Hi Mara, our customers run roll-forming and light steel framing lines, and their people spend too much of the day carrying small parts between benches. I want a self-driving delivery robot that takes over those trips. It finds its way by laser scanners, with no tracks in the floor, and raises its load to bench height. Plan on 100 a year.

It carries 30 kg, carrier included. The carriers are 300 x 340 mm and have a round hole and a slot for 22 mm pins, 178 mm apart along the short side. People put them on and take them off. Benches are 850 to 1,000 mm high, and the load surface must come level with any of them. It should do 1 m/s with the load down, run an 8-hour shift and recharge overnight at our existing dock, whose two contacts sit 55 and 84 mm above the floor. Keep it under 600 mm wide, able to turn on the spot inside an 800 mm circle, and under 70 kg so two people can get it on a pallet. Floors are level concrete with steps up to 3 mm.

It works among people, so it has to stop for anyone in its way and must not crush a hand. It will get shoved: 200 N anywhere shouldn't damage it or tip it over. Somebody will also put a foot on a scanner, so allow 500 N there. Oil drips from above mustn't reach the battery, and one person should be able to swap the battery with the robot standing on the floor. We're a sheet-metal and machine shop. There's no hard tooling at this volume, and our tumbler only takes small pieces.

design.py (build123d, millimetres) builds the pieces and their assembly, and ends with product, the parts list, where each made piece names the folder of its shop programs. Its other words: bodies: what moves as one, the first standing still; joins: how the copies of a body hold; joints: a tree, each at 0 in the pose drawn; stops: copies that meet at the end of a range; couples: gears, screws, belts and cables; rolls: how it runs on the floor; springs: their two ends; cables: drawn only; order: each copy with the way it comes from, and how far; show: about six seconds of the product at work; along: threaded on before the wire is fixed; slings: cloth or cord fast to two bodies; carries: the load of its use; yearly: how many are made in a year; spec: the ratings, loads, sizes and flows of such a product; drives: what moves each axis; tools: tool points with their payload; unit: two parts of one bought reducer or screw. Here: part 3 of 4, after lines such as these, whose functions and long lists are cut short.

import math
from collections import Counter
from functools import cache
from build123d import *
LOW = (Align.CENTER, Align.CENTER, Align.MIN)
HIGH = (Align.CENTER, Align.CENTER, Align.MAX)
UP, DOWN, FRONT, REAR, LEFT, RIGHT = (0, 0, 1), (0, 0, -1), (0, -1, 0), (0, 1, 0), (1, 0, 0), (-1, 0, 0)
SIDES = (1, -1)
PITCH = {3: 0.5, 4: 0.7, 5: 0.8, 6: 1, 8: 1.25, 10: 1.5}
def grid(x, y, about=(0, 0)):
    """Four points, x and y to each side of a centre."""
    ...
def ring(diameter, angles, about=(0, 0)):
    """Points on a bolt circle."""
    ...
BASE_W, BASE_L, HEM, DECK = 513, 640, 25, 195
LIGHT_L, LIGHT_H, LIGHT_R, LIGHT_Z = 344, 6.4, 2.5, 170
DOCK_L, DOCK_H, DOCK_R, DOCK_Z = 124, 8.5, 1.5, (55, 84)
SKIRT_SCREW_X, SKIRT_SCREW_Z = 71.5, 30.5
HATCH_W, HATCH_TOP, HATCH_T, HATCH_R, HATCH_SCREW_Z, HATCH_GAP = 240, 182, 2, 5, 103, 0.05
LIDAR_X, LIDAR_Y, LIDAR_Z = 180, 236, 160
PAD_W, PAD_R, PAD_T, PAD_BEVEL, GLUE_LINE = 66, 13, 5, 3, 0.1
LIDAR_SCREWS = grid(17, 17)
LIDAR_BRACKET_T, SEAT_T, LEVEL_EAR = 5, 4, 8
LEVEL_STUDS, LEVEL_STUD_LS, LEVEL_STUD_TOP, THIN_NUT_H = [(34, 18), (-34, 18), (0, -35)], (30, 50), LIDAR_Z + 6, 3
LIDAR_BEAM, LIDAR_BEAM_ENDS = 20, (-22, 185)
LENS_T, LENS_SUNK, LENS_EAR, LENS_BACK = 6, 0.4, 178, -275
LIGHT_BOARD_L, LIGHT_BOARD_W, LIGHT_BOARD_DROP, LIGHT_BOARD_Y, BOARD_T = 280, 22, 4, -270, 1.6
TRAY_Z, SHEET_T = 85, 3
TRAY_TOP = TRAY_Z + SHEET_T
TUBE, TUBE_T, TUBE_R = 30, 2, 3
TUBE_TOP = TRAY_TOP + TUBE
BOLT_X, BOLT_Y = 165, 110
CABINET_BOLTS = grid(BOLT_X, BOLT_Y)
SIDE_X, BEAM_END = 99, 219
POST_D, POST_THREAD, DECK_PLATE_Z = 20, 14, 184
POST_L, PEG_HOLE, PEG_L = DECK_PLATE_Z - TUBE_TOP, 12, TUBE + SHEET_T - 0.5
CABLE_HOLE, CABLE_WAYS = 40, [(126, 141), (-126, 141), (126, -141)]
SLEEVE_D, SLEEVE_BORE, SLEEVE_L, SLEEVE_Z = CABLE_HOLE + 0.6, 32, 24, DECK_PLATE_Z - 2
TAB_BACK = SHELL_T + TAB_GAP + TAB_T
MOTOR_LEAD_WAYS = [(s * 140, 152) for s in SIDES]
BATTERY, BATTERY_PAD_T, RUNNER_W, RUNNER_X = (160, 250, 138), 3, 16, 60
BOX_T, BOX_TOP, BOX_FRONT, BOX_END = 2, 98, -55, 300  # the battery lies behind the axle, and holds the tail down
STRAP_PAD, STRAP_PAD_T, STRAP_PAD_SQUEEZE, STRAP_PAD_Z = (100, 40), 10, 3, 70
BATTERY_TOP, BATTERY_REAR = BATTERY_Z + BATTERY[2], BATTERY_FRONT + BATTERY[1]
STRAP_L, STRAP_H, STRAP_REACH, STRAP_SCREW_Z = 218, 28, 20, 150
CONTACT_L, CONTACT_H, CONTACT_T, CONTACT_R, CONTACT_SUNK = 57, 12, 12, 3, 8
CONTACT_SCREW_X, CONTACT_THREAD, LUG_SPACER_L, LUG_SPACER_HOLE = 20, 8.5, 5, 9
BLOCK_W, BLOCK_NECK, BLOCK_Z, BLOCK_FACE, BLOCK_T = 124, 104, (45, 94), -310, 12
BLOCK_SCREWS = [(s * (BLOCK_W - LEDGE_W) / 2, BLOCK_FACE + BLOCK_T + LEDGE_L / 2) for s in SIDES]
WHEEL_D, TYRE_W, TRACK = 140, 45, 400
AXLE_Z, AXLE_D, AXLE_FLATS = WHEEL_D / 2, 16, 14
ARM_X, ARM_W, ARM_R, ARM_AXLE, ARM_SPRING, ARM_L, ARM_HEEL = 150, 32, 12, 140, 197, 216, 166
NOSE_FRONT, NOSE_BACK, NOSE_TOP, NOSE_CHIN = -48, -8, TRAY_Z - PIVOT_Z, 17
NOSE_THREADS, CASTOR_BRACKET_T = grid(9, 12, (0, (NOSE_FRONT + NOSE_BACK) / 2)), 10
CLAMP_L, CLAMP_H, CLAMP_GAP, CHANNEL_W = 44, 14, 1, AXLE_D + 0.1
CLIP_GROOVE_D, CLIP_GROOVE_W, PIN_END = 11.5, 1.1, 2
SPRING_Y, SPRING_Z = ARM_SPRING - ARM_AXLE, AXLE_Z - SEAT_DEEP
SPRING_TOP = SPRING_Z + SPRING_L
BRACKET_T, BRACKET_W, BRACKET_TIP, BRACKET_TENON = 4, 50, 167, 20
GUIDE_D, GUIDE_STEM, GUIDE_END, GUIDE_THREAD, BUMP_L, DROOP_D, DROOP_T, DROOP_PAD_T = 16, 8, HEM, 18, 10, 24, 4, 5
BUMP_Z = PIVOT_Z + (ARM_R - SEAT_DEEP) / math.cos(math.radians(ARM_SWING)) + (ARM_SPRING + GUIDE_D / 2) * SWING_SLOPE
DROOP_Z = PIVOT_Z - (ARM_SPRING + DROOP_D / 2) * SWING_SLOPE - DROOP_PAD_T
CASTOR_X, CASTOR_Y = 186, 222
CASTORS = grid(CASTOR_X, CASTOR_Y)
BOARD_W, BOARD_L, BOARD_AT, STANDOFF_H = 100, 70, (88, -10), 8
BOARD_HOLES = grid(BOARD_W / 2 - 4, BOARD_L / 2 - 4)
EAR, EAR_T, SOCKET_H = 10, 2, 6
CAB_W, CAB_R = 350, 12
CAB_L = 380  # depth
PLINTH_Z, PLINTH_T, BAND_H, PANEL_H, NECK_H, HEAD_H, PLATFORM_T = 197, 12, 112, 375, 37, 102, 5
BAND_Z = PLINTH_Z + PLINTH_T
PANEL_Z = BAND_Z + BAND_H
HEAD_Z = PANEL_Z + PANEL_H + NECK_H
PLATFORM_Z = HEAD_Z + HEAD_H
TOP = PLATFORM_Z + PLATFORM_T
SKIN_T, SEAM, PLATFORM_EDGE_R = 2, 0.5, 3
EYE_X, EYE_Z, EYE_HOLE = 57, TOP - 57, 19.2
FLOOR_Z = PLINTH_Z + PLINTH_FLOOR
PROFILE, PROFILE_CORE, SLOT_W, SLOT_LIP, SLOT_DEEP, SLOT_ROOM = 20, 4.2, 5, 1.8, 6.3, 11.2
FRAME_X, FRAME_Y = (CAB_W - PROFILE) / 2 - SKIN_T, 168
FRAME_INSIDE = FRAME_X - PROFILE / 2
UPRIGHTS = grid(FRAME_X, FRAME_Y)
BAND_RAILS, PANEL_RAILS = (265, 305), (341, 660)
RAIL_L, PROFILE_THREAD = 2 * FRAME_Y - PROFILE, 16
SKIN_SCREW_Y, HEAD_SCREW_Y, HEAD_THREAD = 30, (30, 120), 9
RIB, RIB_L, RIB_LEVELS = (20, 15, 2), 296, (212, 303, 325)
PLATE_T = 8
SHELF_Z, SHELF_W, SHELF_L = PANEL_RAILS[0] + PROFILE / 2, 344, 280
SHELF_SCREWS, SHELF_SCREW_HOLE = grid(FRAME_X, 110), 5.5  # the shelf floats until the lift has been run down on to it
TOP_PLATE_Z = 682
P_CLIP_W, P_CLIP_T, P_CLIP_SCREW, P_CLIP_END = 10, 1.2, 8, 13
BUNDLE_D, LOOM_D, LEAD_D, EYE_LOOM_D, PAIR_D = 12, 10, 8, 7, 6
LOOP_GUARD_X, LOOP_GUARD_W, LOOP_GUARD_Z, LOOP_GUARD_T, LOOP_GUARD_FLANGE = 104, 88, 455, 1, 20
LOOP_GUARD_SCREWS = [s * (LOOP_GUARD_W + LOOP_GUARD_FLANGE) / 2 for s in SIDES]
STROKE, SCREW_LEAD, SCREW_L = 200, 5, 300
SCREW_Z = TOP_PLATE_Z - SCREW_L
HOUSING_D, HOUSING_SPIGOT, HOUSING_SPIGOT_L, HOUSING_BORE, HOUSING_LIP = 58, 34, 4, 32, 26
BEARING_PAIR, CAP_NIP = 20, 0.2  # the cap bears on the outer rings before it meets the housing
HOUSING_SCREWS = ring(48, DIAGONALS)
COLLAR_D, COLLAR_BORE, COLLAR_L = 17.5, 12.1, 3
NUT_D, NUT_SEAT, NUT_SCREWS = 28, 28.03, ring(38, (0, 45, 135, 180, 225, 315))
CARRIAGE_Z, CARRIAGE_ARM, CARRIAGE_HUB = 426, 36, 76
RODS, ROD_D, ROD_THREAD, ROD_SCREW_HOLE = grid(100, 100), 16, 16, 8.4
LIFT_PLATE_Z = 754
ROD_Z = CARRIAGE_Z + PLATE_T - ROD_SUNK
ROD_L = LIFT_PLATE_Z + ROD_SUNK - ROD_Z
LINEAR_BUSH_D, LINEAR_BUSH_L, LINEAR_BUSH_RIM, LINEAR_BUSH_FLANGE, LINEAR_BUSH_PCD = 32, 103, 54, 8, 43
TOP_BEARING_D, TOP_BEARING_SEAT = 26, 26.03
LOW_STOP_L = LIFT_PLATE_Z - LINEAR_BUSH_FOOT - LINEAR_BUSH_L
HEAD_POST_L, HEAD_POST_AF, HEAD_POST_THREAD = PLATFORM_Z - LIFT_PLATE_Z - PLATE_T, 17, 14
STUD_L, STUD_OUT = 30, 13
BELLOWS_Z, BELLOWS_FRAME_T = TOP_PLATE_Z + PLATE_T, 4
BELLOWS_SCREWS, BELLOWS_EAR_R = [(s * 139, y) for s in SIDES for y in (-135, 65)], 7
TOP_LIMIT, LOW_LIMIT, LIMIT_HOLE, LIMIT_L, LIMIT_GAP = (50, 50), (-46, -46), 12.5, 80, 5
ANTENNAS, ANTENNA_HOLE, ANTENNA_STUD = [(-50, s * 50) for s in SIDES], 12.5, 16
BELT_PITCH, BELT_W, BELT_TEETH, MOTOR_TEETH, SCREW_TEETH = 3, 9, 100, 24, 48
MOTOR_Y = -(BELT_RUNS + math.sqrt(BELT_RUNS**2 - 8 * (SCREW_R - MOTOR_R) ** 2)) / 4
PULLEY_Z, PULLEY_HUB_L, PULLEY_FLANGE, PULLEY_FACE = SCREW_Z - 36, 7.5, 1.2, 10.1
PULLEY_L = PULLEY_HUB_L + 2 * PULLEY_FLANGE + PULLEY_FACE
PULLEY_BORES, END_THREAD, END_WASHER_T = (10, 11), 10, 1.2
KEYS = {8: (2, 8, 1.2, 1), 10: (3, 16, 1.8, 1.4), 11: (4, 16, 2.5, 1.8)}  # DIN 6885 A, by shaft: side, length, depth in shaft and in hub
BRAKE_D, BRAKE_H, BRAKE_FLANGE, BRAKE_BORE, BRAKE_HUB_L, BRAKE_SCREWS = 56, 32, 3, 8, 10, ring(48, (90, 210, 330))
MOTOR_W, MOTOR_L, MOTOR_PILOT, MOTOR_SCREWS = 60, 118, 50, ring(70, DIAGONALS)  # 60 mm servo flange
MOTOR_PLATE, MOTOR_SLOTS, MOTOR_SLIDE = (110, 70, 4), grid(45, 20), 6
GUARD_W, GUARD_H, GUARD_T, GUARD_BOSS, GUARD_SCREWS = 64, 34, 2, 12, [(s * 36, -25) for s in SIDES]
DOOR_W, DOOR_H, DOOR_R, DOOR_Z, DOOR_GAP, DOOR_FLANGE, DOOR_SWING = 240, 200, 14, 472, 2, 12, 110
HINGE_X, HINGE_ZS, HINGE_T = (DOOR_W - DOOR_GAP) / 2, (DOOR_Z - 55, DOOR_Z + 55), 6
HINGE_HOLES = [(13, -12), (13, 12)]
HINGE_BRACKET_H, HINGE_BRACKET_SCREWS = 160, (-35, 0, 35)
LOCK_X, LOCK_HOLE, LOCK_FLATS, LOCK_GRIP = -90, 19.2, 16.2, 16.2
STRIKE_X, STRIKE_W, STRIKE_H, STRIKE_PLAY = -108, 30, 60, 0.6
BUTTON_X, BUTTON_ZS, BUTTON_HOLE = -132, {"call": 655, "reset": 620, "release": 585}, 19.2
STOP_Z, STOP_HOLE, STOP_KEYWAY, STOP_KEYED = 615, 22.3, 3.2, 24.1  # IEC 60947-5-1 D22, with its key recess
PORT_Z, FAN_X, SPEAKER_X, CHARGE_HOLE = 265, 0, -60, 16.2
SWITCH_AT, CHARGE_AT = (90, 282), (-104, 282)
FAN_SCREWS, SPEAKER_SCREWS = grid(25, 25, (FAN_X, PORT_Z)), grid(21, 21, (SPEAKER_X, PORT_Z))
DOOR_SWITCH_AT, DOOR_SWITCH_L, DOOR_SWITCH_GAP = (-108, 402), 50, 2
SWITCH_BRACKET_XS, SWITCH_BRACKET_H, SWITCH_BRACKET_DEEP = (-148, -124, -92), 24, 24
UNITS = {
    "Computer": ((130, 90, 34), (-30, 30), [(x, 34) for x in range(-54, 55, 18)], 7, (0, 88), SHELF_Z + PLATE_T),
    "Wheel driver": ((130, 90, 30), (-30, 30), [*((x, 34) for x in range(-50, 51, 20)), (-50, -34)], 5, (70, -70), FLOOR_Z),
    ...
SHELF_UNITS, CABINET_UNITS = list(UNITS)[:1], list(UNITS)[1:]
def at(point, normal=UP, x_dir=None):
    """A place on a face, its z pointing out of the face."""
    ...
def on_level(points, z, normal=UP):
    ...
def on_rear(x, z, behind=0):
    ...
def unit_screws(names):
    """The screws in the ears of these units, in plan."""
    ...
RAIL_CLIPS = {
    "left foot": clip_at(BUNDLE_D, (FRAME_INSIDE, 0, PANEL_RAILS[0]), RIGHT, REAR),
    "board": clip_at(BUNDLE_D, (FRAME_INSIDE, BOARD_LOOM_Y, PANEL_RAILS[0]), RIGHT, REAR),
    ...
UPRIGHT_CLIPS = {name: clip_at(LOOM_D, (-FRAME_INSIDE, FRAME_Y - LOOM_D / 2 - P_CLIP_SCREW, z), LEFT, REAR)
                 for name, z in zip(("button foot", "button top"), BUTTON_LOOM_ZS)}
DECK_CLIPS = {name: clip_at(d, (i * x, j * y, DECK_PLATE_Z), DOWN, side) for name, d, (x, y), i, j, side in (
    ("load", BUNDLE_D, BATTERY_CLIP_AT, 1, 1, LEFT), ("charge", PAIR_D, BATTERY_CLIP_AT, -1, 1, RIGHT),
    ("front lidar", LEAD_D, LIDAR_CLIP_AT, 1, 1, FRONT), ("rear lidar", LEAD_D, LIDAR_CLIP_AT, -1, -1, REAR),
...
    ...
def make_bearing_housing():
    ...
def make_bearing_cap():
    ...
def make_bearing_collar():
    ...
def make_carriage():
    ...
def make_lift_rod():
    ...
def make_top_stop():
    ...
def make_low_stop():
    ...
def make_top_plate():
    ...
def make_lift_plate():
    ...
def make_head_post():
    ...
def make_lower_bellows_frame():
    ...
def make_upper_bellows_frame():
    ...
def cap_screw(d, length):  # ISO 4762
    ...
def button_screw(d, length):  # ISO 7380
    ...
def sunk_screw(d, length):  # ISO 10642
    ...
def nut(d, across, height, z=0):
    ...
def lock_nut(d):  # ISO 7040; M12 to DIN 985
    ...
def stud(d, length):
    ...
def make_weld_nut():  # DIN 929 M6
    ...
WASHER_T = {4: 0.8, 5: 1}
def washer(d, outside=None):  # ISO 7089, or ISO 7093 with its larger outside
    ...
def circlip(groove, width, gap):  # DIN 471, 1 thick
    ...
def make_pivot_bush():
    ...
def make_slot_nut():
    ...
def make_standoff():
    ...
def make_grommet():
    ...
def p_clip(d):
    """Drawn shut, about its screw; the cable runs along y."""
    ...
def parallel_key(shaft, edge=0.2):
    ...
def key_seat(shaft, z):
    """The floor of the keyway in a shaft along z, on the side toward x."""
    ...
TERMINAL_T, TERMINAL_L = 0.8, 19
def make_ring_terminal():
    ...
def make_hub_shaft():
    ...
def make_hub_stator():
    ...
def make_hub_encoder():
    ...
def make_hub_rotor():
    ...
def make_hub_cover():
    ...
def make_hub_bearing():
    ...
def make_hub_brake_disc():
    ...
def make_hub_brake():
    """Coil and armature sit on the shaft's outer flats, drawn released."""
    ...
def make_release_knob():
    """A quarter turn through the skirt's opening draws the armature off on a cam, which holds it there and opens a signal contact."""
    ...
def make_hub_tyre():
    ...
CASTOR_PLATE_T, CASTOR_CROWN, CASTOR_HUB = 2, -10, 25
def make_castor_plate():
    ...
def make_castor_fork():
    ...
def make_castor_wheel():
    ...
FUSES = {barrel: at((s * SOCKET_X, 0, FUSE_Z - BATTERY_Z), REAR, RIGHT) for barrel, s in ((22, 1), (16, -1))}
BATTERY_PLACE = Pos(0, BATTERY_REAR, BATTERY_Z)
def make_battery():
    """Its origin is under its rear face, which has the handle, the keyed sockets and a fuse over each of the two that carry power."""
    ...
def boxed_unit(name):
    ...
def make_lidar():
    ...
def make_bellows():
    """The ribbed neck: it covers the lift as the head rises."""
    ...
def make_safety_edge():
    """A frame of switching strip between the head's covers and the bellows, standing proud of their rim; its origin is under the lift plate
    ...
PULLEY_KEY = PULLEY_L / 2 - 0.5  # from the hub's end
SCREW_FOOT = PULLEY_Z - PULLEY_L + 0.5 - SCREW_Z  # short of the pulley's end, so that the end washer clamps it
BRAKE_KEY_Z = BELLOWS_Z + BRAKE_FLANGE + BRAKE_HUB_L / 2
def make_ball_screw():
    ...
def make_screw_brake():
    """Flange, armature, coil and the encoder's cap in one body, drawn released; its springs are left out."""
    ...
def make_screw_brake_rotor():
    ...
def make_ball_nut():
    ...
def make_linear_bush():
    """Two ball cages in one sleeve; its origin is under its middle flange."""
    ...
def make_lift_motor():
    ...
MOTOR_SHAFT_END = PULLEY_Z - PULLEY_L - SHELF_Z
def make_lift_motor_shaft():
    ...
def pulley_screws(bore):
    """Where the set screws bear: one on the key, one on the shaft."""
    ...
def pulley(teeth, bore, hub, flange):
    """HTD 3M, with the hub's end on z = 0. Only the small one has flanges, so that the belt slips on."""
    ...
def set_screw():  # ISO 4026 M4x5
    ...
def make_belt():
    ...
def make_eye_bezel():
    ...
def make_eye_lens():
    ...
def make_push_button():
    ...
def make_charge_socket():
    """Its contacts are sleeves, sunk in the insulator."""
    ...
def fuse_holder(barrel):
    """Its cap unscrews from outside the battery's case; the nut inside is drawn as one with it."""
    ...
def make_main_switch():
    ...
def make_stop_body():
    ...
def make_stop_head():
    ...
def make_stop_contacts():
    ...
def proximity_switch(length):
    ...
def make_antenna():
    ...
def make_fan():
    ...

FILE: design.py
def make_speaker():
    with BuildPart() as speaker:
        with BuildSketch():
            RectangleRounded(52, 52, 5)
            holes(grid(21, 21), 4)
        extrude(amount=5)
        add(turned([(0, 5), (23, 5), (15, 18), (19, 18), (19, 30), (0, 30)]))
        Cone(22, 8, 9, align=LOW, mode=Mode.SUBTRACT)
    return speaker.part


def hinge_leaf(side, knuckles):
    """A die-cast leaf, tapped from behind; the pin runs along y. Knuckles are (middle, length)."""
    with BuildPart() as leaf:
        with BuildSketch():
            with Locations((side * 13, 0)):
                RectangleRounded(14, 40, 2)
            with Locations(*[(side * 5, y) for y, _ in knuckles]):
                Rectangle(8, knuckles[0][1])
            holes([(side * x, y) for x, y in HINGE_HOLES], 4)
        extrude(amount=HINGE_T)
        with Locations(*[at((0, y, HINGE_T), REAR) for y, _ in knuckles]):
            Cylinder(5.5, knuckles[0][1])
    return leaf.part


def make_hinge_fixed_leaf():
    with BuildPart() as leaf:
        add(hinge_leaf(-1, [(0, 14)]))
        with Locations(at((0, 0, HINGE_T), REAR)):
            Cylinder(2, 40)
        with BuildSketch(Plane.XZ):  # stop lug for the open door
            lug = ring(24, [DOOR_SWING], (0, HINGE_T))[0]
            Polygon((0, HINGE_T), lug, (-12, HINGE_T), align=None)
        extrude(amount=7, both=True)
    return leaf.part


def make_hinge_door_leaf():
    with BuildPart() as leaf:
        add(hinge_leaf(1, [(-13.55, 12.9), (13.55, 12.9)]))
        bores([at((0, 21, HINGE_T), REAR)], 4.1, 42)
    return leaf.part


def make_lock_barrel():
    with BuildPart() as barrel:
        Cylinder(9.5, 16, align=HIGH)
        Box(19, LOCK_FLATS - 0.2, 16, align=HIGH, mode=Mode.INTERSECT)
        add(turned([(0, 0), (11.5, 0), (11.5, 1.5), (10.5, 2.5), (0, 2.5)]))
        bores([Pos(0, 0, 2.5)], 13.1, 20)
    return barrel.part


def make_lock_plug():
    with BuildPart() as plug:
        with Locations((0, 0, 2.5)):
            Cylinder(6.5, 2.5 + LOCK_GRIP, align=HIGH)
            Box(2.3, 8, 11, align=HIGH, mode=Mode.SUBTRACT)
        with Locations((0, 0, -LOCK_GRIP)):
            Box(8, 8, 2, align=HIGH)
        bores([at((0, 0, -LOCK_GRIP - 2), DOWN)], 4, 7)
    return plug.part


def make_lock_cam():
    with BuildPart() as cam:
        with BuildSketch(Plane.XY.offset(-LOCK_GRIP)):
            with Locations((13.5, 0)):
                SlotOverall(43, 16)
            Rectangle(8.05, 8.05, mode=Mode.SUBTRACT)
        extrude(amount=-2)
    return cam.part


# ---------------------------------------------------------------- places

def copies(piece, places, rise=0):
    """A copy at each place, raised along the place's z."""
    return [place * Pos(0, 0, rise) * piece for place in places]


def on_arms(place):
    return [pivot * place for pivot in PIVOTS]


def on_springs(z):
    return [Pos(s * ARM_X, SPRING_Y, z) for s in SIDES]


def across_pivots(half):
    """On each pivot, a place to each side that faces outward."""
    return [pivot * at((s * half, 0, 0), (s, 0, 0), DOWN) for pivot in PIVOTS for s in SIDES]


def unit_place(name):
    *_, (x, y), z = UNITS[name]
    return Pos(x, y, z)


def flank_places(half, rows):
    """Places on the flanks of the front half, then of the rear half."""
    return [at((i * half, j * y, z), (i, 0, 0), REAR) for j in (-1, 1) for i in SIDES for y, z in rows]


def across_tray(y):
    """Places for a tube that runs out to each side; the second is turned over."""
    return [at((0, y, TRAY_TOP + TUBE / 2), (0, 0, s), (s, 0, 0)) for s in SIDES]


def along_tray(x, way):
    return [at((s * x, 0, TRAY_TOP + TUBE / 2), (0, 0, -s * way[1]), way) for s in SIDES]


HUBS = [at((s * TRACK / 2, 0, AXLE_Z), (s, 0, 0), (0, s, 0)) for s in SIDES]
HUB_HALVES = [hub * Rot(turn, 0, 0) for hub in HUBS for turn in (0, 180)]
CASTOR_PLACES = [Pos(x, y, TRAY_Z) for x, y in CASTORS]
RAIL_LEVELS = BAND_RAILS + PANEL_RAILS
RAILS = [at((s * FRAME_X, -RAIL_L / 2, z), REAR, (1, 0, 0)) for z in RAIL_LEVELS for s in SIDES]
RAIL_SCREWS = [at((s * FRAME_X, j * (FRAME_Y + PROFILE / 2), z), (0, j, 0)) for z in RAIL_LEVELS for s in SIDES for j in SIDES]
SKIN_NUTS = [at((s * (FRAME_X + PROFILE / 2 - SLOT_LIP), j * SKIN_SCREW_Y, z), (s, 0, 0), (0, j, 0)) for z in RAIL_LEVELS for s in SIDES for j in SIDES]
SHELF_NUTS = [at((s * FRAME_X, j * SHELF_SCREWS[-1][1], SHELF_Z - SLOT_LIP), UP, (0, j, 0)) for s in SIDES for j in SIDES]
LOOP_GUARD_PLACES = [at((FRAME_INSIDE, y, PANEL_RAILS[1]), RIGHT, REAR) for y in LOOP_GUARD_SCREWS]
BRACKET_PLACES = [at((FRAME_INSIDE, FRAME_Y, DOOR_Z + z), (-1, 0, 0), UP) for z in HINGE_BRACKET_SCREWS]
FRAME_NUTS = BRACKET_PLACES + LOOP_GUARD_PLACES + clip_places(RAIL_CLIPS) + [place * Rot(0, 0, 90) for place in clip_places(UPRIGHT_CLIPS)]
SKIN_PLACES = flank_places(CAB_W / 2, [(SKIN_SCREW_Y, z) for z in RAIL_LEVELS])
RIBS = [Rot(0, 0, turn) * Pos(0, SKIN_T - CAB_L / 2, z) for turn in (0, 180) for z in RIB_LEVELS]
EYES = [at((s * EYE_X, -CAB_L / 2, EYE_Z), FRONT) for s in SIDES]
LIGHT_BOARD_PLACE = at((0, LIGHT_BOARD_Y + BOARD_T, LIGHT_Z), FRONT, (1, 0, 0))
LIGHT_STANDOFFS = [Pos(0, 0, DECK_PLATE_Z) * place for place in TONGUE_THREADS]
SEAT_ZS = (TUBE_TOP + LIDAR_BEAM, TUBE_TOP)
LEVELLERS = [[lidar * Pos(x, y) for x, y in LEVEL_STUDS] for lidar in LIDARS]
LEVEL_NUTS = [place * Pos(0, 0, z) for places, seat in zip(LEVELLERS, SEAT_ZS)
              for z in (seat + SEAT_T, LIDAR_Z - LIDAR_BRACKET_T - THIN_NUT_H, LIDAR_Z) for place in places]
BLOCK_BACK = BLOCK_FACE + BLOCK_T
CONTACT_PLACES = [at((x, BLOCK_BACK, z), REAR, (-1, 0, 0)) for x, z in CONTACT_SCREWS]
LUG_PLACES = [at((x, BLOCK_FACE + CONTACT_SUNK, z), REAR, (-1, 0, 0)) for x, z in LUG_SCREWS]
TERMINALS = [place * Pos(0, 0, LUG_SPACER_L) * Rot(0, 0, turn) for place, turn in zip(LUG_PLACES, (-20, 0))]
SHELF_PLACES, HOUSING_PLACES = on_level(SHELF_SCREWS, SHELF_Z + PLATE_T), on_level(HOUSING_SCREWS, SHELF_Z, DOWN)
TENSION_PLACES, NUT_PLACES = on_level(SHELF_MOTOR_SCREWS, SHELF_Z - MOTOR_PLATE[2], DOWN), on_level(NUT_SCREWS, CARRIAGE_Z - 10, DOWN)
PULLEYS = [at((0, y, PULLEY_Z), DOWN, REAR) for y in (0, MOTOR_Y)]
BELT_Z = PULLEY_Z - PULLEY_HUB_L - PULLEY_FLANGE - PULLEY_FACE / 2
LIMITS = [at((*TOP_LIMIT, CARRIAGE_Z + PLATE_T + STROKE + LIMIT_GAP), DOWN), at((*LOW_LIMIT, CARRIAGE_Z - LIMIT_GAP))]
SENSOR_NUTS = [*on_level([TOP_LIMIT, *ANTENNAS], TOP_PLATE_Z, DOWN), *on_level([TOP_LIMIT], BELLOWS_Z),
               *on_level([LOW_LIMIT], SHELF_Z, DOWN), *on_level([LOW_LIMIT], SHELF_Z + PLATE_T)]
HINGES = [on_rear(HINGE_X, z) for z in HINGE_ZS]
LOCK, STOP = on_rear(LOCK_X, DOOR_Z), on_rear(0, STOP_Z)
BUTTONS = [on_rear(BUTTON_X, z) for z in BUTTON_ZS.values()]
MAIN_SWITCH, CHARGE_SOCKET = on_rear(*SWITCH_AT), on_rear(*CHARGE_AT)
DOOR_SWITCH = on_rear(*DOOR_SWITCH_AT, SKIN_T + DOOR_SWITCH_GAP)
DOOR_SWITCH_NUTS = [on_rear(*DOOR_SWITCH_AT, SKIN_T + SWITCH_BRACKET_DEEP + behind) for behind in (0, SKIN_T + 2.5)]

if __name__ == "__main__":
    assembly = Compound(children=[
        Pos(0, 0, TRAY_Z) * make_chassis_tray(),  # Chassis tray-1
        *copies(make_weld_nut(), on_level(WELD_NUTS, TRAY_TOP)),  # Weld nut
        across_tray(-BOLT_Y)[0] * make_cross_member(),  # Cross member-1
        *copies(make_side_member(), along_tray(SIDE_X, REAR)),  # Side member
        *copies(make_nose_member(), along_tray(SKIRT_SCREW_X, FRONT)),  # Nose member
        *copies(make_outrigger(), across_tray(BOLT_Y)),  # Outrigger
        *copies(make_castor_beam(), across_tray(CASTOR_Y)),  # Castor beam
        *copies(make_deck_post(), on_level(CABINET_BOLTS, TUBE_TOP)),  # Deck post
        *copies(make_spring_bracket(), [Location((s * ARM_X, SPRING_Y, SPRING_TOP), (0, 0, 90 - 90 * s)) for s in SIDES]),  # Spring bracket
        *copies(make_skirt_tab(), SKIRT_SCREWS, -TAB_BACK),  # Skirt tab
        *copies(make_hatch_tab(), HATCH_SCREWS[:2], -TAB_BACK),  # Hatch tab
        *copies(make_strap_lug(), [at((s * SIDE_X, BATTERY_REAR, TUBE_TOP), FRONT, (1, 0, 0)) for s in SIDES]),  # Strap lug
        LIDARS[0] * Location((0, 0, TUBE_TOP + LIDAR_BEAM / 2), (0, 0, 90)) * make_lidar_beam(),  # Lidar beam-1
        *copies(make_lidar_seat(), [place * Pos(0, 0, z) for place, z in zip(LIDARS, SEAT_ZS)]),  # Lidar seat
        *copies(make_castor_plate(), CASTOR_PLACES),  # Castor plate
        *copies(make_castor_fork(), CASTOR_PLACES),  # Castor fork
        *copies(make_castor_wheel(), CASTOR_PLACES),  # Castor wheel
        *copies(button_screw(6, 10), on_level(CASTOR_SCREWS, TRAY_Z - CASTOR_PLATE_T, DOWN)),  # Castor screw
        *copies(make_castor_bracket(), [pivot * Pos(0, 0, NOSE_TOP + CASTOR_BRACKET_T / 2) * Rot(0, turn, 0) for pivot, turn in zip(PIVOTS, (0, 180))]),  # Castor bracket
        *copies(cap_screw(6, 20), [pivot * Pos(x, y, NOSE_TOP + CASTOR_BRACKET_T) for pivot in PIVOTS for x, y in NOSE_THREADS]),  # Nose screw
        *copies(make_clevis(), PIVOTS),  # Clevis
        *copies(cap_screw(6, 12), on_level(TRAY_CLEVIS_SCREWS, TRAY_TOP)),  # Clevis screw
        *copies(make_pivot_pin(), on_arms(Rot(0, 90, 0))),  # Pivot pin
        *copies(circlip(CLIP_GROOVE_D, 1.8, 3.3), across_pivots(PIN_GROOVE + 0.05)),  # Pivot circlip
        *copies(make_swing_arm(), PIVOTS),  # Swing arm
        *copies(make_pivot_bush(), across_pivots(ARM_W / 2)),  # Pivot bush
        *copies(make_clamp_cap(), on_arms(Pos(0, ARM_AXLE, ARM_R))),  # Clamp cap
        *copies(cap_screw(6, 25), [pivot * Pos(x, y, ARM_R + CLAMP_GAP + CLAMP_H) for pivot in PIVOTS for x, y in ARM_THREADS]),  # Clamp screw
        *copies(make_hub_shaft(), HUBS),  # Hub shaft
        *copies(make_hub_stator(), HUBS),  # Hub stator
        *copies(make_hub_encoder(), HUBS),  # Hub encoder
        *copies(make_hub_rotor(), HUBS),  # Hub rotor
        *copies(make_hub_brake(), HUBS),  # Hub brake
        *copies(make_release_knob(), HUBS),  # Release knob
        *copies(make_hub_brake_disc(), HUBS),  # Hub brake disc
        *copies(make_hub_tyre(), HUBS),  # Hub tyre
        *copies(make_hub_cover(), HUB_HALVES),  # Hub cover
        *copies(make_hub_bearing(), HUB_HALVES),  # Hub bearing
        *copies(make_guide_rod(), on_springs(SPRING_TOP)),  # Guide rod
        *copies(cap_screw(8, 16), on_springs(SPRING_TOP + BRACKET_T)),  # Guide screw
        *copies(make_bump_stop(), on_springs(BUMP_Z)),  # Bump stop
        *copies(make_wheel_spring(), on_springs(SPRING_Z)),  # Wheel spring
        *copies(make_droop_pad(), on_springs(DROOP_Z)),  # Droop pad
        *copies(make_droop_disc(), on_springs(DROOP_Z - DROOP_T)),  # Droop disc
        *copies(lock_nut(8), [place * Rot(180, 0, 0) for place in on_springs(DROOP_Z - DROOP_T)]),  # Droop nut
        Pos(0, BLOCK_FACE, 0) * make_contact_block(),  # Contact block-1
        *copies(make_dock_contact(), [at((0, BLOCK_FACE + CONTACT_SUNK, z), REAR, (1, 0, 0)) for z in DOCK_Z]),  # Dock contact
        *copies(washer(4), CONTACT_PLACES),  # Contact washer
        *copies(sleeve(8, 4.3, LUG_SPACER_L), LUG_PLACES),  # Lug spacer
        *copies(make_ring_terminal(), TERMINALS),  # Ring terminal
        *copies(cap_screw(4, 12), CONTACT_PLACES + TERMINALS, TERMINAL_T),  # Contact screw
        *copies(cap_screw(5, 16), on_level(BLOCK_SCREWS, TRAY_TOP)),  # Block screw
        Pos(0, BOX_FRONT, HEM) * make_battery_box(),  # Battery box-1
        *copies(make_battery_pad(), [Pos(s * RUNNER_X, BOX_END - RUNNER_L / 2, HEM + BOX_T) for s in SIDES]),  # Battery pad
        at((0, BOX_FRONT + BOX_T, STRAP_PAD_Z), REAR, (1, 0, 0)) * make_strap_pad(),  # Strap pad-1
        BATTERY_PLACE * make_battery(),  # Battery-1
        BATTERY_PLACE * FUSES[22] * fuse_holder(22),  # Fuse holder-1
        BATTERY_PLACE * FUSES[16] * fuse_holder(16),  # Charge fuse-1
        Pos(0, BATTERY_REAR, BATTERY_TOP) * make_battery_strap(),  # Battery strap-1
        *copies(cap_screw(6, 10), [at((s * SIDE_X, BATTERY_REAR + SHEET_T, STRAP_SCREW_Z), REAR) for s in SIDES]),  # Box screw
        Pos(0, 0, DECK_PLATE_Z) * make_deck_plate(),  # Deck plate-1
        *copies(make_grommet(), on_level(MOTOR_LEAD_WAYS, TRAY_TOP)),  # Grommet
        *copies(make_deck_spacer(), on_level(CABINET_BOLTS, DECK_PLATE_Z + SHEET_T)),  # Deck spacer
        *copies(stud(6, LEVEL_STUD_LS[0]), LEVELLERS[0], LEVEL_STUD_TOP),  # Front level stud
        *copies(stud(6, LEVEL_STUD_LS[1]), LEVELLERS[1], LEVEL_STUD_TOP),  # Rear level stud
        *copies(nut(6, 10, THIN_NUT_H), LEVEL_NUTS),  # Level nut
        *copies(make_lidar_bracket(), LIDARS, LIDAR_Z - LIDAR_BRACKET_T),  # Lidar bracket
        *copies(make_lidar(), LIDARS, LIDAR_Z),  # Lidar
        *copies(cap_screw(3, 10), [place * screw for place in LIDARS for screw in on_level(LIDAR_SCREWS, LIDAR_Z - LIDAR_BRACKET_T, DOWN)]),  # Lidar screw
        Pos(0, 0, 0) * make_shell(),  # Shell-1
        *copies(make_lidar_plate(), LIDARS, DECK + GLUE_LINE),  # Lidar plate
        Pos(0, 0, LIGHT_Z - LENS_T / 2) * make_light_lens(),  # Light lens-1
        LIGHT_BOARD_PLACE * make_light_board(),  # Light board-1
        *copies(button_screw(3, 6), LIGHT_STANDOFFS, STANDOFF_H + BOARD_T),  # Light screw
        *copies(button_screw(5, 10), SKIRT_SCREWS),  # Skirt screw
        HATCH * make_battery_hatch(),  # Battery hatch-1
        *copies(button_screw(5, 12), HATCH_SCREWS, HATCH_GAP + HATCH_T),  # Hatch screw
        Pos(0, 0, PLINTH_Z) * make_plinth(),  # Plinth-1
        *copies(cap_screw(8, 35), on_level(CABINET_BOLTS, BAND_Z)),  # Cabinet bolt
        *copies(make_cable_sleeve(), on_level(CABLE_WAYS, SLEEVE_Z)),  # Cable sleeve
        unit_place("Wheel driver") * boxed_unit("Wheel driver"),  # Wheel driver-1
        unit_place("Lift driver") * boxed_unit("Lift driver"),  # Lift driver-1
        unit_place("Safety relay") * boxed_unit("Safety relay"),  # Safety relay-1
        unit_place("Contactor") * boxed_unit("Contactor"),  # Contactor-1
        unit_place("Precharge unit") * boxed_unit("Precharge unit"),  # Precharge unit-1
        unit_place("Minus bar") * boxed_unit("Minus bar"),  # Minus bar-1
        unit_place("Converter") * boxed_unit("Converter"),  # Converter-1
        unit_place("Charge relay") * boxed_unit("Charge relay"),  # Charge relay-1
        unit_place("Inertial unit") * boxed_unit("Inertial unit"),  # Inertial unit-1
        *copies(button_screw(4, 6), on_level(unit_screws(CABINET_UNITS), FLOOR_Z + EAR_T)),  # Floor screw
        *copies(make_frame_upright(), on_level(UPRIGHTS, BAND_Z)),  # Frame upright
        *copies(button_screw(5, 25), on_level(UPRIGHTS, PLINTH_Z, DOWN)),  # Upright screw
        *copies(make_frame_rail(), RAILS),  # Frame rail
        *copies(washer(5, 15), RAIL_SCREWS),  # Rail washer
        *copies(button_screw(5, 30), RAIL_SCREWS, WASHER_T[5]),  # Rail screw
        *copies(make_slot_nut(), SKIN_NUTS + SHELF_NUTS + [place * Pos(0, 0, -SLOT_LIP) for place in FRAME_NUTS]),  # Slot nut
        *copies(p_clip(BUNDLE_D), clip_places(CLIPS, BUNDLE_D)),  # Bundle clip
        *copies(p_clip(LOOM_D), clip_places(CLIPS, LOOM_D)),  # Loom clip
        *copies(p_clip(LEAD_D), clip_places(CLIPS, LEAD_D)),  # Lead clip
        *copies(p_clip(EYE_LOOM_D), clip_places(CLIPS, EYE_LOOM_D)),  # Eye clip
        *copies(p_clip(PAIR_D), clip_places(CLIPS, PAIR_D)),  # Pair clip
        *copies(button_screw(4, 8), clip_places(CABINET_CLIPS), 2 * P_CLIP_T),  # Clip screw
        *copies(button_screw(4, 6), clip_places(DECK_CLIPS), 2 * P_CLIP_T),  # Deck clip screw
        Pos(FRAME_INSIDE, 0, PANEL_RAILS[1]) * make_loop_guard(),  # Loop guard-1
        *copies(button_screw(4, 6), LOOP_GUARD_PLACES, LOOP_GUARD_T),  # Loop guard screw
        Pos(0, 0, SHELF_Z) * make_shelf(),  # Shelf-1
        *copies(washer(4), SHELF_PLACES),  # Shelf washer
        *copies(cap_screw(4, 14), SHELF_PLACES, WASHER_T[4]),  # Shelf screw
        unit_place("Computer") * boxed_unit("Computer"),  # Computer-1
        *copies(button_screw(4, 8), on_level(unit_screws(SHELF_UNITS), SHELF_Z + PLATE_T + EAR_T)),  # Unit screw
        *copies(make_standoff(), on_level(STANDOFFS, SHELF_Z + PLATE_T) + LIGHT_STANDOFFS),  # Standoff
        BOARD * make_control_board(),  # Control board-1
        *copies(button_screw(3, 6), [BOARD * Pos(x, y, BOARD_T) for x, y in BOARD_HOLES]),  # Board screw
        Pos(0, 0, SHELF_Z + PLATE_T) * make_bearing_housing(),  # Bearing housing-1
        Pos(0, 0, SCREW_Z) * make_bearing_cap(),  # Bearing cap-1
        *copies(washer(5), HOUSING_PLACES),  # Housing washer
        *copies(cap_screw(5, 40), HOUSING_PLACES, WASHER_T[5]),  # Housing screw
        *copies(sleeve(HOUSING_BORE, 18.5, 10), [Pos(0, 0, SCREW_Z - z) for z in (20, 10)]),  # Foot bearing outer
        *copies(sleeve(18.4, 12, 10), [Pos(0, 0, SCREW_Z - z) for z in (20, 10)]),  # Foot bearing inner
        Pos(0, 0, SCREW_Z) * make_ball_screw(),  # Ball screw-1
        Pos(0, 0, SCREW_Z - BEARING_PAIR - COLLAR_L) * make_bearing_collar(),  # Bearing collar-1
        at((0, 0, SCREW_Z - BEARING_PAIR - COLLAR_L), DOWN) * lock_nut(12),  # Bearing nut-1

        PULLEYS[0] * key_seat(PULLEY_BORES[0], PULLEY_KEY) * parallel_key(PULLEY_BORES[0]),  # Screw key-1
        PULLEYS[1] * key_seat(PULLEY_BORES[1], PULLEY_KEY) * parallel_key(PULLEY_BORES[1]),  # Motor key-1
        PULLEYS[0] * pulley(SCREW_TEETH, PULLEY_BORES[0], 24, 0),  # Screw pulley-1
        PULLEYS[1] * pulley(MOTOR_TEETH, PULLEY_BORES[1], 22, 2.5),  # Motor pulley-1
        *copies(set_screw(), [place * screw for place, bore in zip(PULLEYS, PULLEY_BORES) for screw in pulley_screws(bore)], 5),  # Pulley screw
        *copies(sleeve(16, 4.3, END_WASHER_T), PULLEYS, PULLEY_L),  # End washer
        *copies(button_screw(4, 10), PULLEYS, PULLEY_L + END_WASHER_T),  # End screw
        Pos(0, 0, BELT_Z) * make_belt(),  # Belt-1
        Pos(0, MOTOR_Y, SHELF_Z - MOTOR_PLATE[2]) * make_motor_plate(),  # Motor plate-1
        *copies(washer(5), TENSION_PLACES),  # Tension washer
        *copies(cap_screw(5, 12), TENSION_PLACES, WASHER_T[5]),  # Tension screw
        Pos(0, 0, SHELF_Z) * make_belt_guard(),  # Belt guard-1
        *copies(cap_screw(4, 40), on_level(GUARD_SCREWS, SHELF_Z - GUARD_H, DOWN)),  # Guard screw
        Pos(0, MOTOR_Y, SHELF_Z) * make_lift_motor(),  # Lift motor-1
        Pos(0, MOTOR_Y, SHELF_Z) * make_lift_motor_shaft(),  # Lift motor shaft-1
        *copies(cap_screw(4, 12), [Pos(x, MOTOR_Y + y, SHELF_Z + 7) for x, y in MOTOR_SCREWS]),  # Motor screw
        Location((0, 0, CARRIAGE_Z), (0, 0, 180)) * make_ball_nut(),  # Ball nut-1
        Pos(0, 0, CARRIAGE_Z) * make_carriage(),  # Carriage-1
        *copies(washer(5), NUT_PLACES),  # Nut washer
        *copies(cap_screw(5, 20), NUT_PLACES, WASHER_T[5]),  # Nut screw
        *copies(make_lift_rod(), on_level(RODS, ROD_Z)),  # Lift rod
        *copies(cap_screw(8, 16), on_level(RODS, CARRIAGE_Z, DOWN)),  # Rod screw
        *copies(make_top_stop(), on_level(RODS, CARRIAGE_Z + PLATE_T)),  # Top stop
        *copies(make_low_stop(), on_level(RODS, LIFT_PLATE_Z - LOW_STOP_L)),  # Low stop
        Pos(0, 0, TOP_PLATE_Z) * make_top_plate(),  # Top plate-1
        *copies(sunk_screw(5, 20), on_level(UPRIGHTS, BELLOWS_Z)),  # Top plate screw
        *copies(make_linear_bush(), on_level(RODS, BELLOWS_Z)),  # Linear bush
        *copies(cap_screw(5, 16), on_level(BUSH_SCREWS, BELLOWS_Z + LINEAR_BUSH_FLANGE)),  # Bush screw
        Pos(0, 0, TOP_PLATE_Z) * sleeve(TOP_BEARING_D, 15.2, 8),  # Top bearing outer-1
        Pos(0, 0, TOP_PLATE_Z) * sleeve(15.1, 10, 8),  # Top bearing inner-1
        Pos(0, 0, BELLOWS_Z + 0.05) * circlip(9.6, 1.8, 2.8),  # Screw circlip-1
        key_seat(BRAKE_BORE, BRAKE_KEY_Z) * parallel_key(BRAKE_BORE),  # Brake key-1
        Pos(0, 0, BELLOWS_Z) * make_screw_brake(),  # Screw brake-1
        Pos(0, 0, BELLOWS_Z) * make_screw_brake_rotor(),  # Screw brake rotor-1
        *copies(cap_screw(3, 40), on_level(BRAKE_SCREWS, BELLOWS_Z + BRAKE_H)),  # Brake screw
        *copies(proximity_switch(LIMIT_L), LIMITS),  # Limit switch
        *copies(make_antenna(), on_level(ANTENNAS, BELLOWS_Z)),  # Antenna
        *copies(nut(12, 15, 2.5), SENSOR_NUTS + DOOR_SWITCH_NUTS),  # Sensor nut
        Pos(0, 0, BELLOWS_Z) * make_lower_bellows_frame(),  # Lower bellows frame-1
        Pos(0, 0, BELLOWS_Z + BELLOWS_FRAME_T) * make_bellows(),  # Bellows-1
        Location((0, 0, LIFT_PLATE_Z - BELLOWS_FRAME_T), (0, 0, 180)) * make_upper_bellows_frame(),  # Upper bellows frame-1
        *copies(button_screw(4, 12), on_level(BELLOWS_SCREWS, BELLOWS_Z + BELLOWS_FRAME_T) + on_level(UPPER_BELLOWS_SCREWS, LIFT_PLATE_Z + PLATE_T)),  # Bellows screw
        Pos(0, 0, LIFT_PLATE_Z) * make_lift_plate(),  # Lift plate-1
        Pos(0, 0, LIFT_PLATE_Z) * make_safety_edge(),  # Safety edge-1
        *copies(stud(8, STUD_L), on_level(RODS, LIFT_PLATE_Z + PLATE_T + STUD_OUT)),  # Head stud
        *copies(make_head_post(), on_level(RODS, LIFT_PLATE_Z + PLATE_T)),  # Head post
        Pos(0, 0, HEAD_Z) * make_head_front(),  # Head front-1
        Pos(0, 0, HEAD_Z) * make_head_rear(),  # Head rear-1
        *copies(button_screw(4, 8), [Pos(0, 0, LIFT_PLATE_Z) * place for place in HEAD_THREADS], SKIN_T),  # Head screw
        *copies(make_eye_bezel(), EYES),  # Eye bezel
        *copies(make_eye_lens(), EYES),  # Eye lens
        *copies(nut(19, 22, 2.5), EYES, -SKIN_T - 2.5),  # Eye nut
        Pos(0, 0, PLATFORM_Z) * make_platform(),  # Platform-1
        *copies(sunk_screw(6, 16), on_level(RODS, TOP)),  # Platform screw
        Pos(*PINS[0], TOP) * make_long_pin(),  # Long pin-1
        Pos(*PINS[1], TOP) * make_short_pin(),  # Short pin-1
        *copies(lock_nut(10), on_level(PINS, PLATFORM_Z, DOWN)),  # Pin nut
        Pos(0, 0, BAND_Z) * make_front_band(),  # Front band-1
        Pos(0, 0, BAND_Z) * make_rear_band(),  # Rear band-1
        Pos(0, 0, PANEL_Z) * make_front_panel(),  # Front panel-1
        Pos(0, 0, PANEL_Z) * make_rear_panel(),  # Rear panel-1
        *copies(make_cover_rib(), RIBS),  # Cover rib
        *copies(washer(4), SKIN_PLACES),  # Skin washer
        *copies(button_screw(4, 8), SKIN_PLACES, WASHER_T[4]),  # Skin screw
        on_rear(FAN_X, PORT_Z, SKIN_T) * Rot(180, 0, 0) * make_fan(),  # Fan-1
        on_rear(SPEAKER_X, PORT_Z, SKIN_T) * Rot(180, 0, 0) * make_speaker(),  # Speaker-1
        *copies(button_screw(4, 8), [on_rear(x, z) for x, z in FAN_SCREWS + SPEAKER_SCREWS]),  # Grille screw
        MAIN_SWITCH * make_main_switch(),  # Main switch-1
        CHARGE_SOCKET * make_charge_socket(),  # Charge socket-1
        CHARGE_SOCKET * Pos(0, 0, -SKIN_T - 2.5) * nut(16, 19, 2.5),  # Socket nut-1
        STOP * make_stop_body(),  # Stop body-1
        STOP * make_stop_head(),  # Stop head-1
        STOP * make_stop_contacts(),  # Stop contacts-1
        *copies(nut(22, 26, 2.5), [MAIN_SWITCH, STOP], -SKIN_T - 2.5),  # Switch nut
        *copies(make_push_button(), BUTTONS),  # Push button
        *copies(nut(19, 22, 2.5), BUTTONS + [LOCK], -SKIN_T - 2.5),  # Panel nut
        Pos(0, CAB_L / 2, DOOR_Z) * make_door(),  # Door-1
        Pos(STRIKE_X, CAB_L / 2 - SKIN_T, DOOR_Z) * make_door_strike(),  # Door strike-1
        Pos(0, CAB_L / 2 - SKIN_T, DOOR_SWITCH_AT[1]) * make_switch_bracket(),  # Switch bracket-1
        DOOR_SWITCH * proximity_switch(DOOR_SWITCH_L),  # Door switch-1
        *copies(make_hinge_fixed_leaf(), HINGES),  # Hinge fixed leaf
        *copies(make_hinge_door_leaf(), HINGES),  # Hinge door leaf
        Pos(FRAME_INSIDE, CAB_L / 2 - SKIN_T, DOOR_Z) * make_hinge_bracket(),  # Hinge bracket-1
        *copies(button_screw(4, 8), BRACKET_PLACES, SHEET_T),  # Bracket screw
        *copies(button_screw(4, 10), [at((x, CAB_L / 2 - SKIN_T, z), FRONT) for x, z in hinge_screws(1)], SHEET_T),  # Hinge screw
        *copies(button_screw(4, 8), [at((x, CAB_L / 2 - SKIN_T, z), FRONT) for x, z in hinge_screws(-1)]),  # Door screw
        LOCK * make_lock_barrel(),  # Lock barrel-1
        LOCK * make_lock_plug(),  # Lock plug-1
        LOCK * make_lock_cam(),  # Lock cam-1
        LOCK * at((0, 0, -LOCK_GRIP - 2), DOWN) * button_screw(4, 6),  # Cam screw-1
    ])


# ---------------------------------------------------------------- product

def some(name, *numbers):
    return [f"{name}-{k}" for k in numbers]


def span(name, last, first=1):
    return some(name, *range(first, last + 1))


def one(*names):
    return [f"{name}-1" for name in names]


def made(name, material, finish, **more):
    return {name: {"folder": name.lower().replace(" ", "_"), "material": material, "finish": finish, **more}}


def thread(d, start, end, male=False, pitch=None):
    return {"male": male, "d": d, "pitch": pitch or PITCH[d], "from": list(start), "to": list(end)}


def z_thread(d, start, end, male=False, pitch=None, points=((0, 0),)):
    return [thread(d, (*p, start), (*p, end), male, pitch) for p in points]


def bought(name, material, finish, grams, threads=None, **more):
    return {"bought": name, "material": material, "finish": finish, "grams": grams, **({"threads": threads} if threads else {}), **more}


def panel_nut(d, pitch, across, grams):
    return bought(f"hex lock nut M{d}x{pitch}, {across} across flats, 2.5 high", "brass", "nickel", grams, z_thread(d, 0, 2.5, pitch=pitch))


STEEL, STAINLESS, ALU, SHEET_ALU, SECTION = "mild steel S235", "stainless steel 303", "aluminium 6061-T6", "aluminium 5052-H32", "aluminium 6063-T6"
BLACK, WHITE, PALE, DARK = "#202224 paint", "#f2f4f2 paint", "#d3dad8 paint", "#465356 paint"
HUB_MOTOR = "hub servo motor 5.5 inch, 36 V 150 W, 5 N m, with encoder, thermistor and spring-applied 4 N m brake with quarter-turn hand release"
BATTERY_PACK = "battery LiFePO4 38.4 V 25 Ah with protection board, thermistor, CAN gauge, and 30 A and 7.5 A 58 V fuses in screw-cap holders"
SCREW_BRAKE = "spring-applied brake 1 N m, 24 V, bore 8, 56 x 32, with flange and pulse encoder"
CASTOR = "swivel castor, top plate 60 x 60, 63 x 22 polyurethane, 50 kg"
BALL_SCREW = "rolled ball screw 1605 with flanged nut, C7, ends machined"
SERVO = "servo motor 60 mm, 36 V 200 W, 0.64 N m, with spring brake and absolute encoder"
STOP_BUTTON = "emergency stop button 22 mm with key lug, 40 mm head, twist release, 2 NC"
EYE_LAMP = "panel indicator lamp 19 mm, LED, 24 V DC, white"
HINGE = "die-cast panel hinge 40 x 40, rear mounted, with 110 degree stop"
CAM_LOCK = "cam lock 19 x 16, cam 35, quarter turn"

# Screws and studs in metal are set with medium threadlocker, unless they have a locking nut.
# Skirt, hatch and guard screws pass through ABS or PETG, which liquid threadlocker cracks: they come with a dry nylon patch, DIN 267-28.
SCREWS = {
    "ISO4762 M3x10": ["Lidar screw"], "ISO4762 M3x40": ["Brake screw"], "ISO4762 M4x12": ["Contact screw", "Motor screw"], "ISO4762 M4x14": ["Shelf screw"],
    "ISO4762 M4x40": ["Guard screw"], "ISO4762 M5x12": ["Tension screw"], "ISO4762 M5x16": ["Block screw", "Bush screw"], "ISO4762 M5x20": ["Nut screw"],
    "ISO4762 M5x40": ["Housing screw"], "ISO4762 M6x10": ["Box screw"], "ISO4762 M6x12": ["Clevis screw"], "ISO4762 M6x20": ["Nose screw"],
    "ISO4762 M6x25": ["Clamp screw"], "ISO4762 M8x16": ["Guide screw", "Rod screw"], "ISO4762 M8x35": ["Cabinet bolt"],
    "ISO7380 M3x6": ["Board screw", "Light screw"], "ISO7380 M4x6": ["Floor screw", "Cam screw", "Loop guard screw", "Deck clip screw"],
    "ISO7380 M4x8": ["Unit screw", "Clip screw", "Skin screw", "Head screw", "Grille screw", "Door screw", "Bracket screw"],
    "ISO7380 M4x10": ["Hinge screw", "End screw"], "ISO7380 M4x12": ["Bellows screw"], "ISO7380 M5x25": ["Upright screw"], "ISO7380 M5x30": ["Rail screw"],
    "ISO7380 M6x10": ["Castor screw"],
    "ISO10642 M5x20": ["Top plate screw"], "ISO10642 M6x16": ["Platform screw"], "ISO4026 M4x5": ["Pulley screw"], "ROD M8x30": ["Head stud"],
    "ROD M6x30": ["Front level stud"], "ROD M6x50": ["Rear level stud"], "ISO4035 M6": ["Level nut"], "ISO7040 M8": ["Droop nut"], "ISO7040 M10": ["Pin nut"],
    "ISO7089 M4": ["Contact washer", "Shelf washer", "Skin washer"], "ISO7089 M5": ["Housing washer", "Tension washer", "Nut washer"],
    "BEARING 6201": ["Foot bearing outer", "Foot bearing inner"], "BEARING 6000": ["Top bearing outer", "Top bearing inner"],
}

CLIP_NAMES = {BUNDLE_D: "Bundle clip", LOOM_D: "Loom clip", LEAD_D: "Lead clip", EYE_LOOM_D: "Eye clip", PAIR_D: "Pair clip"}

PIECES = {
    **made("Shell", "ABS", WHITE), **made("Lidar plate", "ABS", WHITE), **made("Light lens", "acrylic", "#19d23c plastic"),
    **made("Light board", "FR4", "green"), **made("Control board", "FR4", "green"),
    **made("Chassis tray", STEEL, BLACK), **made("Cross member", STEEL, BLACK), **made("Side member", STEEL, BLACK),
    **made("Nose member", STEEL, BLACK), **made("Outrigger", STEEL, BLACK), **made("Castor beam", STEEL, BLACK),
    **made("Deck post", STEEL, BLACK, threads=z_thread(8, POST_L, POST_L - POST_THREAD)), **made("Spring bracket", STEEL, BLACK),
    **made("Skirt tab", STEEL, BLACK), **made("Hatch tab", STEEL, BLACK), **made("Battery box", STEEL, BLACK), **made("Strap lug", STEEL, BLACK),
    **made("Battery strap", STEEL, BLACK), **made("Battery pad", "ABS", "black plastic"), **made("Strap pad", "foam", "black foam"),
    **made("Battery hatch", SHEET_ALU, WHITE), **made("Deck plate", SHEET_ALU, WHITE), **made("Lidar bracket", ALU, "aluminium"),
    **made("Lidar beam", STEEL, BLACK), **made("Lidar seat", STEEL, BLACK), **made("Loop guard", SHEET_ALU, "aluminium"),
    **made("Deck spacer", ALU, "aluminium"), **made("Cable sleeve", "rubber NBR", "black rubber"),
    **made("Contact block", "PA6 V0", "black plastic"), **made("Dock contact", "brass C360", "brass"),
    **made("Swing arm", ALU, "aluminium"), **made("Clamp cap", ALU, "aluminium"), **made("Clevis", ALU, "aluminium"),
    **made("Castor bracket", ALU, "aluminium"), **made("Pivot pin", STAINLESS, "stainless steel"),
    **made("Guide rod", STAINLESS, "stainless steel", threads=z_thread(8, 0, -GUIDE_TAP) + z_thread(GUIDE_STEM, -GUIDE_L, GUIDE_THREAD - GUIDE_L, True)),
    **made("Bump stop", "rubber NBR", "black rubber"), **made("Droop disc", STEEL, "zinc steel", threads=z_thread(GUIDE_STEM, 0, DROOP_T)),
    **made("Droop pad", "rubber NBR", "black rubber"), **made("Wheel spring", "spring steel", "blackened steel"), **made("Plinth", ALU, "#b3a380 aluminium"),
    **made("Frame upright", SECTION, "aluminium"), **made("Frame rail", SECTION, "aluminium"), **made("Cover rib", SECTION, "aluminium"),
    **made("Front band", SHEET_ALU, DARK), **made("Rear band", SHEET_ALU, DARK), **made("Front panel", SHEET_ALU, PALE), **made("Rear panel", SHEET_ALU, PALE),
    **made("Door", SHEET_ALU, PALE), **made("Door strike", SHEET_ALU, PALE), **made("Hinge bracket", SHEET_ALU, "aluminium"),
    **made("Switch bracket", SHEET_ALU, PALE), **made("Head front", SHEET_ALU, PALE), **made("Head rear", SHEET_ALU, PALE),
    **made("Platform", ALU, PALE), **made("Long pin", "steel C45", "blackened steel"), **made("Short pin", "steel C45", "blackened steel"),
    **made("Shelf", ALU, "aluminium"), **made("Motor plate", STEEL, "zinc steel"), **made("Bearing housing", ALU, "aluminium"),
    **made("Bearing cap", ALU, "aluminium"), **made("Bearing collar", STAINLESS, "stainless steel"), **made("Carriage", ALU, "aluminium"),
    **made("Lift rod", "hardened shaft steel", "ground steel", threads=z_thread(8, ROD_L, ROD_L - ROD_THREAD) + z_thread(8, 0, ROD_THREAD)),
    **made("Top stop", "rubber NBR", "black rubber"), **made("Low stop", "rubber NBR", "black rubber"), **made("Belt guard", "PETG", "#e0b410 plastic"),
    **made("Top plate", ALU, "aluminium"), **made("Lift plate", ALU, "aluminium"),
    **made("Head post", ALU, "aluminium", threads=z_thread(8, 0, ROD_THREAD) + z_thread(6, HEAD_POST_L, HEAD_POST_L - HEAD_POST_THREAD)),
    **made("Lower bellows frame", SHEET_ALU, BLACK), **made("Upper bellows frame", SHEET_ALU, BLACK),
    **{name: {"bought": size} for size, names in SCREWS.items() for name in names},
    "Skirt screw": {"bought": "ISO7380 M5x10", "finish": "stainless steel"}, "Hatch screw": {"bought": "ISO7380 M5x12", "finish": "stainless steel"},
    **{name: bought("parallel key DIN6885 A {0} x {0} x {1}, steel C45".format(*KEYS[shaft]), "steel C45", "bright steel", grams)
       for name, shaft, grams in (("Brake key", BRAKE_BORE, 0.24), ("Screw key", PULLEY_BORES[0], 1.08), ("Motor key", PULLEY_BORES[1], 1.9))},
    "End washer": bought("large or penny washer M4, 16 x 1.2, zinc steel", "mild steel", "zinc steel", 1.8),
    "Weld nut": bought("hexagon weld nut DIN 929 M6, unplated", "mild steel", BLACK, 3, z_thread(6, 0, 5)),
    "Bearing nut": bought("nylon-insert nut DIN 985 M12x1", "steel", "zinc steel", 17, z_thread(12, 0, 9, pitch=1)),
    "Rail washer": bought("large or penny washer ISO7093 M5, 15 x 1, zinc steel", "mild steel", "zinc steel", 1.2),
    "Lug spacer": bought("round spacer M4 x 5, bore 4.3, outside 8, brass", "brass", "brass", 1.5),
    **{name: bought(f"nylon P-clip {d} mm, 10 wide, M4, black", "pa6", "black plastic", grams, flexible=True)
       for (d, name), grams in zip(CLIP_NAMES.items(), (0.9, 0.8, 0.7, 0.65, 0.6))},
    "Hub shaft": bought(HUB_MOTOR, "steel", "bright steel", 170),
    "Hub stator": bought(HUB_MOTOR, "electrical steel and copper", "copper", 1350),
    "Hub encoder": bought(HUB_MOTOR, "FR4", "green plastic", 12),
    "Hub rotor": bought(HUB_MOTOR, "steel with magnets", "grey steel", 720),
    "Hub cover": bought(HUB_MOTOR, "aluminium", "aluminium", 120),
    "Hub bearing": bought(HUB_MOTOR, "bearing steel", "bright steel", 39),
    "Hub brake": bought(HUB_MOTOR, "steel and copper", "zinc steel", 445),
    "Release knob": bought(HUB_MOTOR, "zinc", "red paint", 32),
    "Hub brake disc": bought(HUB_MOTOR, "steel with friction lining", "grey steel", 80),
    "Hub tyre": bought(HUB_MOTOR, "rubber", "black rubber", 210),
    "Castor plate": bought(CASTOR, "zinc steel", "zinc steel", 86),
    "Castor fork": bought(CASTOR, "zinc steel", "zinc steel", 105),
    "Castor wheel": bought(CASTOR, "polyurethane", "dark grey plastic", 65),
    "Pivot bush": bought("flanged composite bush 12 x 14 x 12, flange 20", "mild steel strip with sintered bronze and PTFE lining", "tin-plated steel", 4.9),
    "Pivot circlip": bought("external circlip 12 x 1", "spring steel", "blackened steel", 0.5, flexible=True),
    "Screw circlip": bought("external circlip 10 x 1", "spring steel", "blackened steel", 0.4, flexible=True),
    "Ring terminal": bought("insulated cable lug for an M4 screw, 2.5 mm2", "copper", "blue plastic", 1),
    "Battery": bought(BATTERY_PACK, "lithium cells in a steel case", "#2a4d8f paint", 9000),
    "Standoff": bought("hexagon standoff M3 x 8, male and female", "brass", "brass", 1.6, z_thread(3, 0, -6, True) + z_thread(3, STANDOFF_H, STANDOFF_H - 6)),
    "Grommet": bought("rubber grommet 40 x 32, for a 3 mm panel", "rubber", "black rubber", 6, flexible=True),
    "Computer": bought("fanless computer 24 V 20 W with two Ethernet ports, USB, CAN and wireless modem", "aluminium", "#30343a paint", 650),
    "Charge relay": bought("charge relay module 60 V 10 A, two inputs with blocking diodes, coil fed by the charger, signal contact", "pbt", "black plastic", 90),
    "Charge fuse": bought(BATTERY_PACK, "pa6", "black plastic", 14),
    "Wheel driver": bought("dual servo driver 24-48 V, 15 A a channel, 30 A peak, CAN, with safe torque off, encoder outputs, "
                           "two brake outputs and a brake release input", "aluminium", "#1c1c1e paint", 430),
    "Fuse holder": bought(BATTERY_PACK, "pa6", "black plastic", 30),
    "Contactor": bought("DC contactor 48 V 50 A, coil 24 V, with mirror contact and feed terminals", "pbt", "#8a8d90 plastic", 190),
    "Precharge unit": bought("precharge module 48 V: 22 ohm pulse resistor and relay, coil 24 V", "pbt", "#8a8d90 plastic", 45),
    "Minus bar": bought("covered distribution block 48 V 80 A, four terminals", "pa6", "black plastic", 55),
    "Converter": bought("DC converter 30-60 V to 24 V 5 A, with input fuse", "aluminium", "aluminium", 230),
    "Lift driver": bought("servo driver 24-48 V, 10 A, 20 A peak, CAN, with safe torque off, two brake outputs and second encoder input", "aluminium",
                          "#1c1c1e paint", 280),
    "Safety relay": bought("configurable safety relay 24 V with CAN, eight two-channel inputs, two encoder inputs for safe speed, field-set outputs, "
                           "manual or automatic restart by input, contactor monitoring, delayed outputs", "pa6", "yellow plastic", 230),
    "Safety edge": bought("pressure-sensitive safety edge 4.5 x 25, frame 345 x 375, 8k2, trips under 30 N, 3 mm overtravel", "rubber", "black rubber", 140),
    "Inertial unit": bought("inertial unit, 6 axes, USB", "aluminium", "#c05a1c paint", 30),
    "Lidar": bought("2D lidar 905 nm, 270 degrees, 25 m, 24 V 3 W, with two protective-field outputs, eight field sets chosen by inputs, and Ethernet",
                    "pc", "#101114 plastic", 150, z_thread(3, 0, 7, points=LIDAR_SCREWS)),
    "Slot nut": bought("T-slot nut for profile, slot 5, M4, drop-in with ball, steel", "mild steel", "zinc steel", 2.3, z_thread(4, 0.8, -3.7)),
    "Ball screw": bought(BALL_SCREW, "bearing steel", "bright steel", 495,
                         z_thread(12, -36, -22, True, 1) + z_thread(4, SCREW_FOOT, SCREW_FOOT + END_THREAD)),
    "Screw brake": bought(SCREW_BRAKE, "steel and copper", "zinc steel", 370),
    "Screw brake rotor": bought(SCREW_BRAKE, "steel hub, aluminium disc with linings", "grey steel", 25),
    "Ball nut": bought(BALL_SCREW, "bearing steel", "grey steel", 220),
    "Linear bush": bought("linear ball bush 16 x 32 x 103, two cages, middle flange, 1230 N", "bearing steel", "ground steel", 400),
    "Lift motor": bought(SERVO, "steel, copper and aluminium", "#1c1c1e paint", 1300),
    "Lift motor shaft": bought(SERVO, "steel", "bright steel", 47, z_thread(4, MOTOR_SHAFT_END, MOTOR_SHAFT_END + END_THREAD)),
    "Screw pulley": bought("timing pulley HTD 3M, 48 teeth, 9 mm belt, bore 10 with keyway, without flanges", "aluminium 6061", "aluminium", 55,
        [thread(4, p.position, (p * Pos(0, 0, 5.5)).position) for p in pulley_screws(PULLEY_BORES[0])]),
    "Motor pulley": bought("timing pulley HTD 3M, 24 teeth, 9 mm belt, bore 11 with keyway", "aluminium 6061", "aluminium", 15,
        [thread(4, p.position, (p * Pos(0, 0, 4)).position) for p in pulley_screws(PULLEY_BORES[1])]),
    "Belt": bought("timing belt round-tooth 3 mm, 9 wide, endless, 300 long, 100 teeth", "rubber", "black rubber", 7, flexible=True),
    "Limit switch": bought("inductive proximity switch M12 x 80, 24 V, 10 mm range on all metals, lead to the end or side", "brass", "nickel", 35,
                           z_thread(12, -0.5, -LIMIT_L, True, 1)),
    "Door switch": bought("inductive safety sensor M12 x 50, 24 V, two outputs, 4 mm range on all metals", "brass", "nickel", 25,
                          z_thread(12, -0.5, -DOOR_SWITCH_L, True, 1)),
    "Antenna": bought("puck antenna 2.4 and 5 GHz, slotted M12 stud", "abs", "black plastic", 35, z_thread(12, 0, -16, True, 1)),
    "Sensor nut": panel_nut(12, 1, 15, 1.7), "Socket nut": panel_nut(16, 1, 19, 2.3), "Eye nut": panel_nut(19, 1, 22, 2.8),
    "Panel nut": panel_nut(19, 1, 22, 2.8), "Switch nut": panel_nut(22, 1, 26, 4.3),
    "Bellows": bought("pleated bellows 334 x 364, 14 folds, opens to 370", "fabric", "#111214 fabric", 320, flexible=True),
    "Eye bezel": bought(EYE_LAMP, "brass", "nickel", 34, z_thread(19, 0, -26, True, 1)),
    "Eye lens": bought(EYE_LAMP, "pc", "white plastic", 1),
    "Fan": bought("axial fan 60 x 60 x 15, 24 V 2 W, with M4 inserts", "pbt", "black plastic", 42, z_thread(4, 0, 15, points=grid(25, 25))),
    "Speaker": bought("loudspeaker 52 x 52, 3 W, with USB amplifier and M4 inserts", "steel", "black paint", 95, z_thread(4, 0, 5, points=grid(21, 21))),
    "Main switch": bought("rotary battery switch 48 V 50 A, 22 mm with two flats", "pa6", "black plastic", 70, z_thread(22, 0, -44, True, 1)),
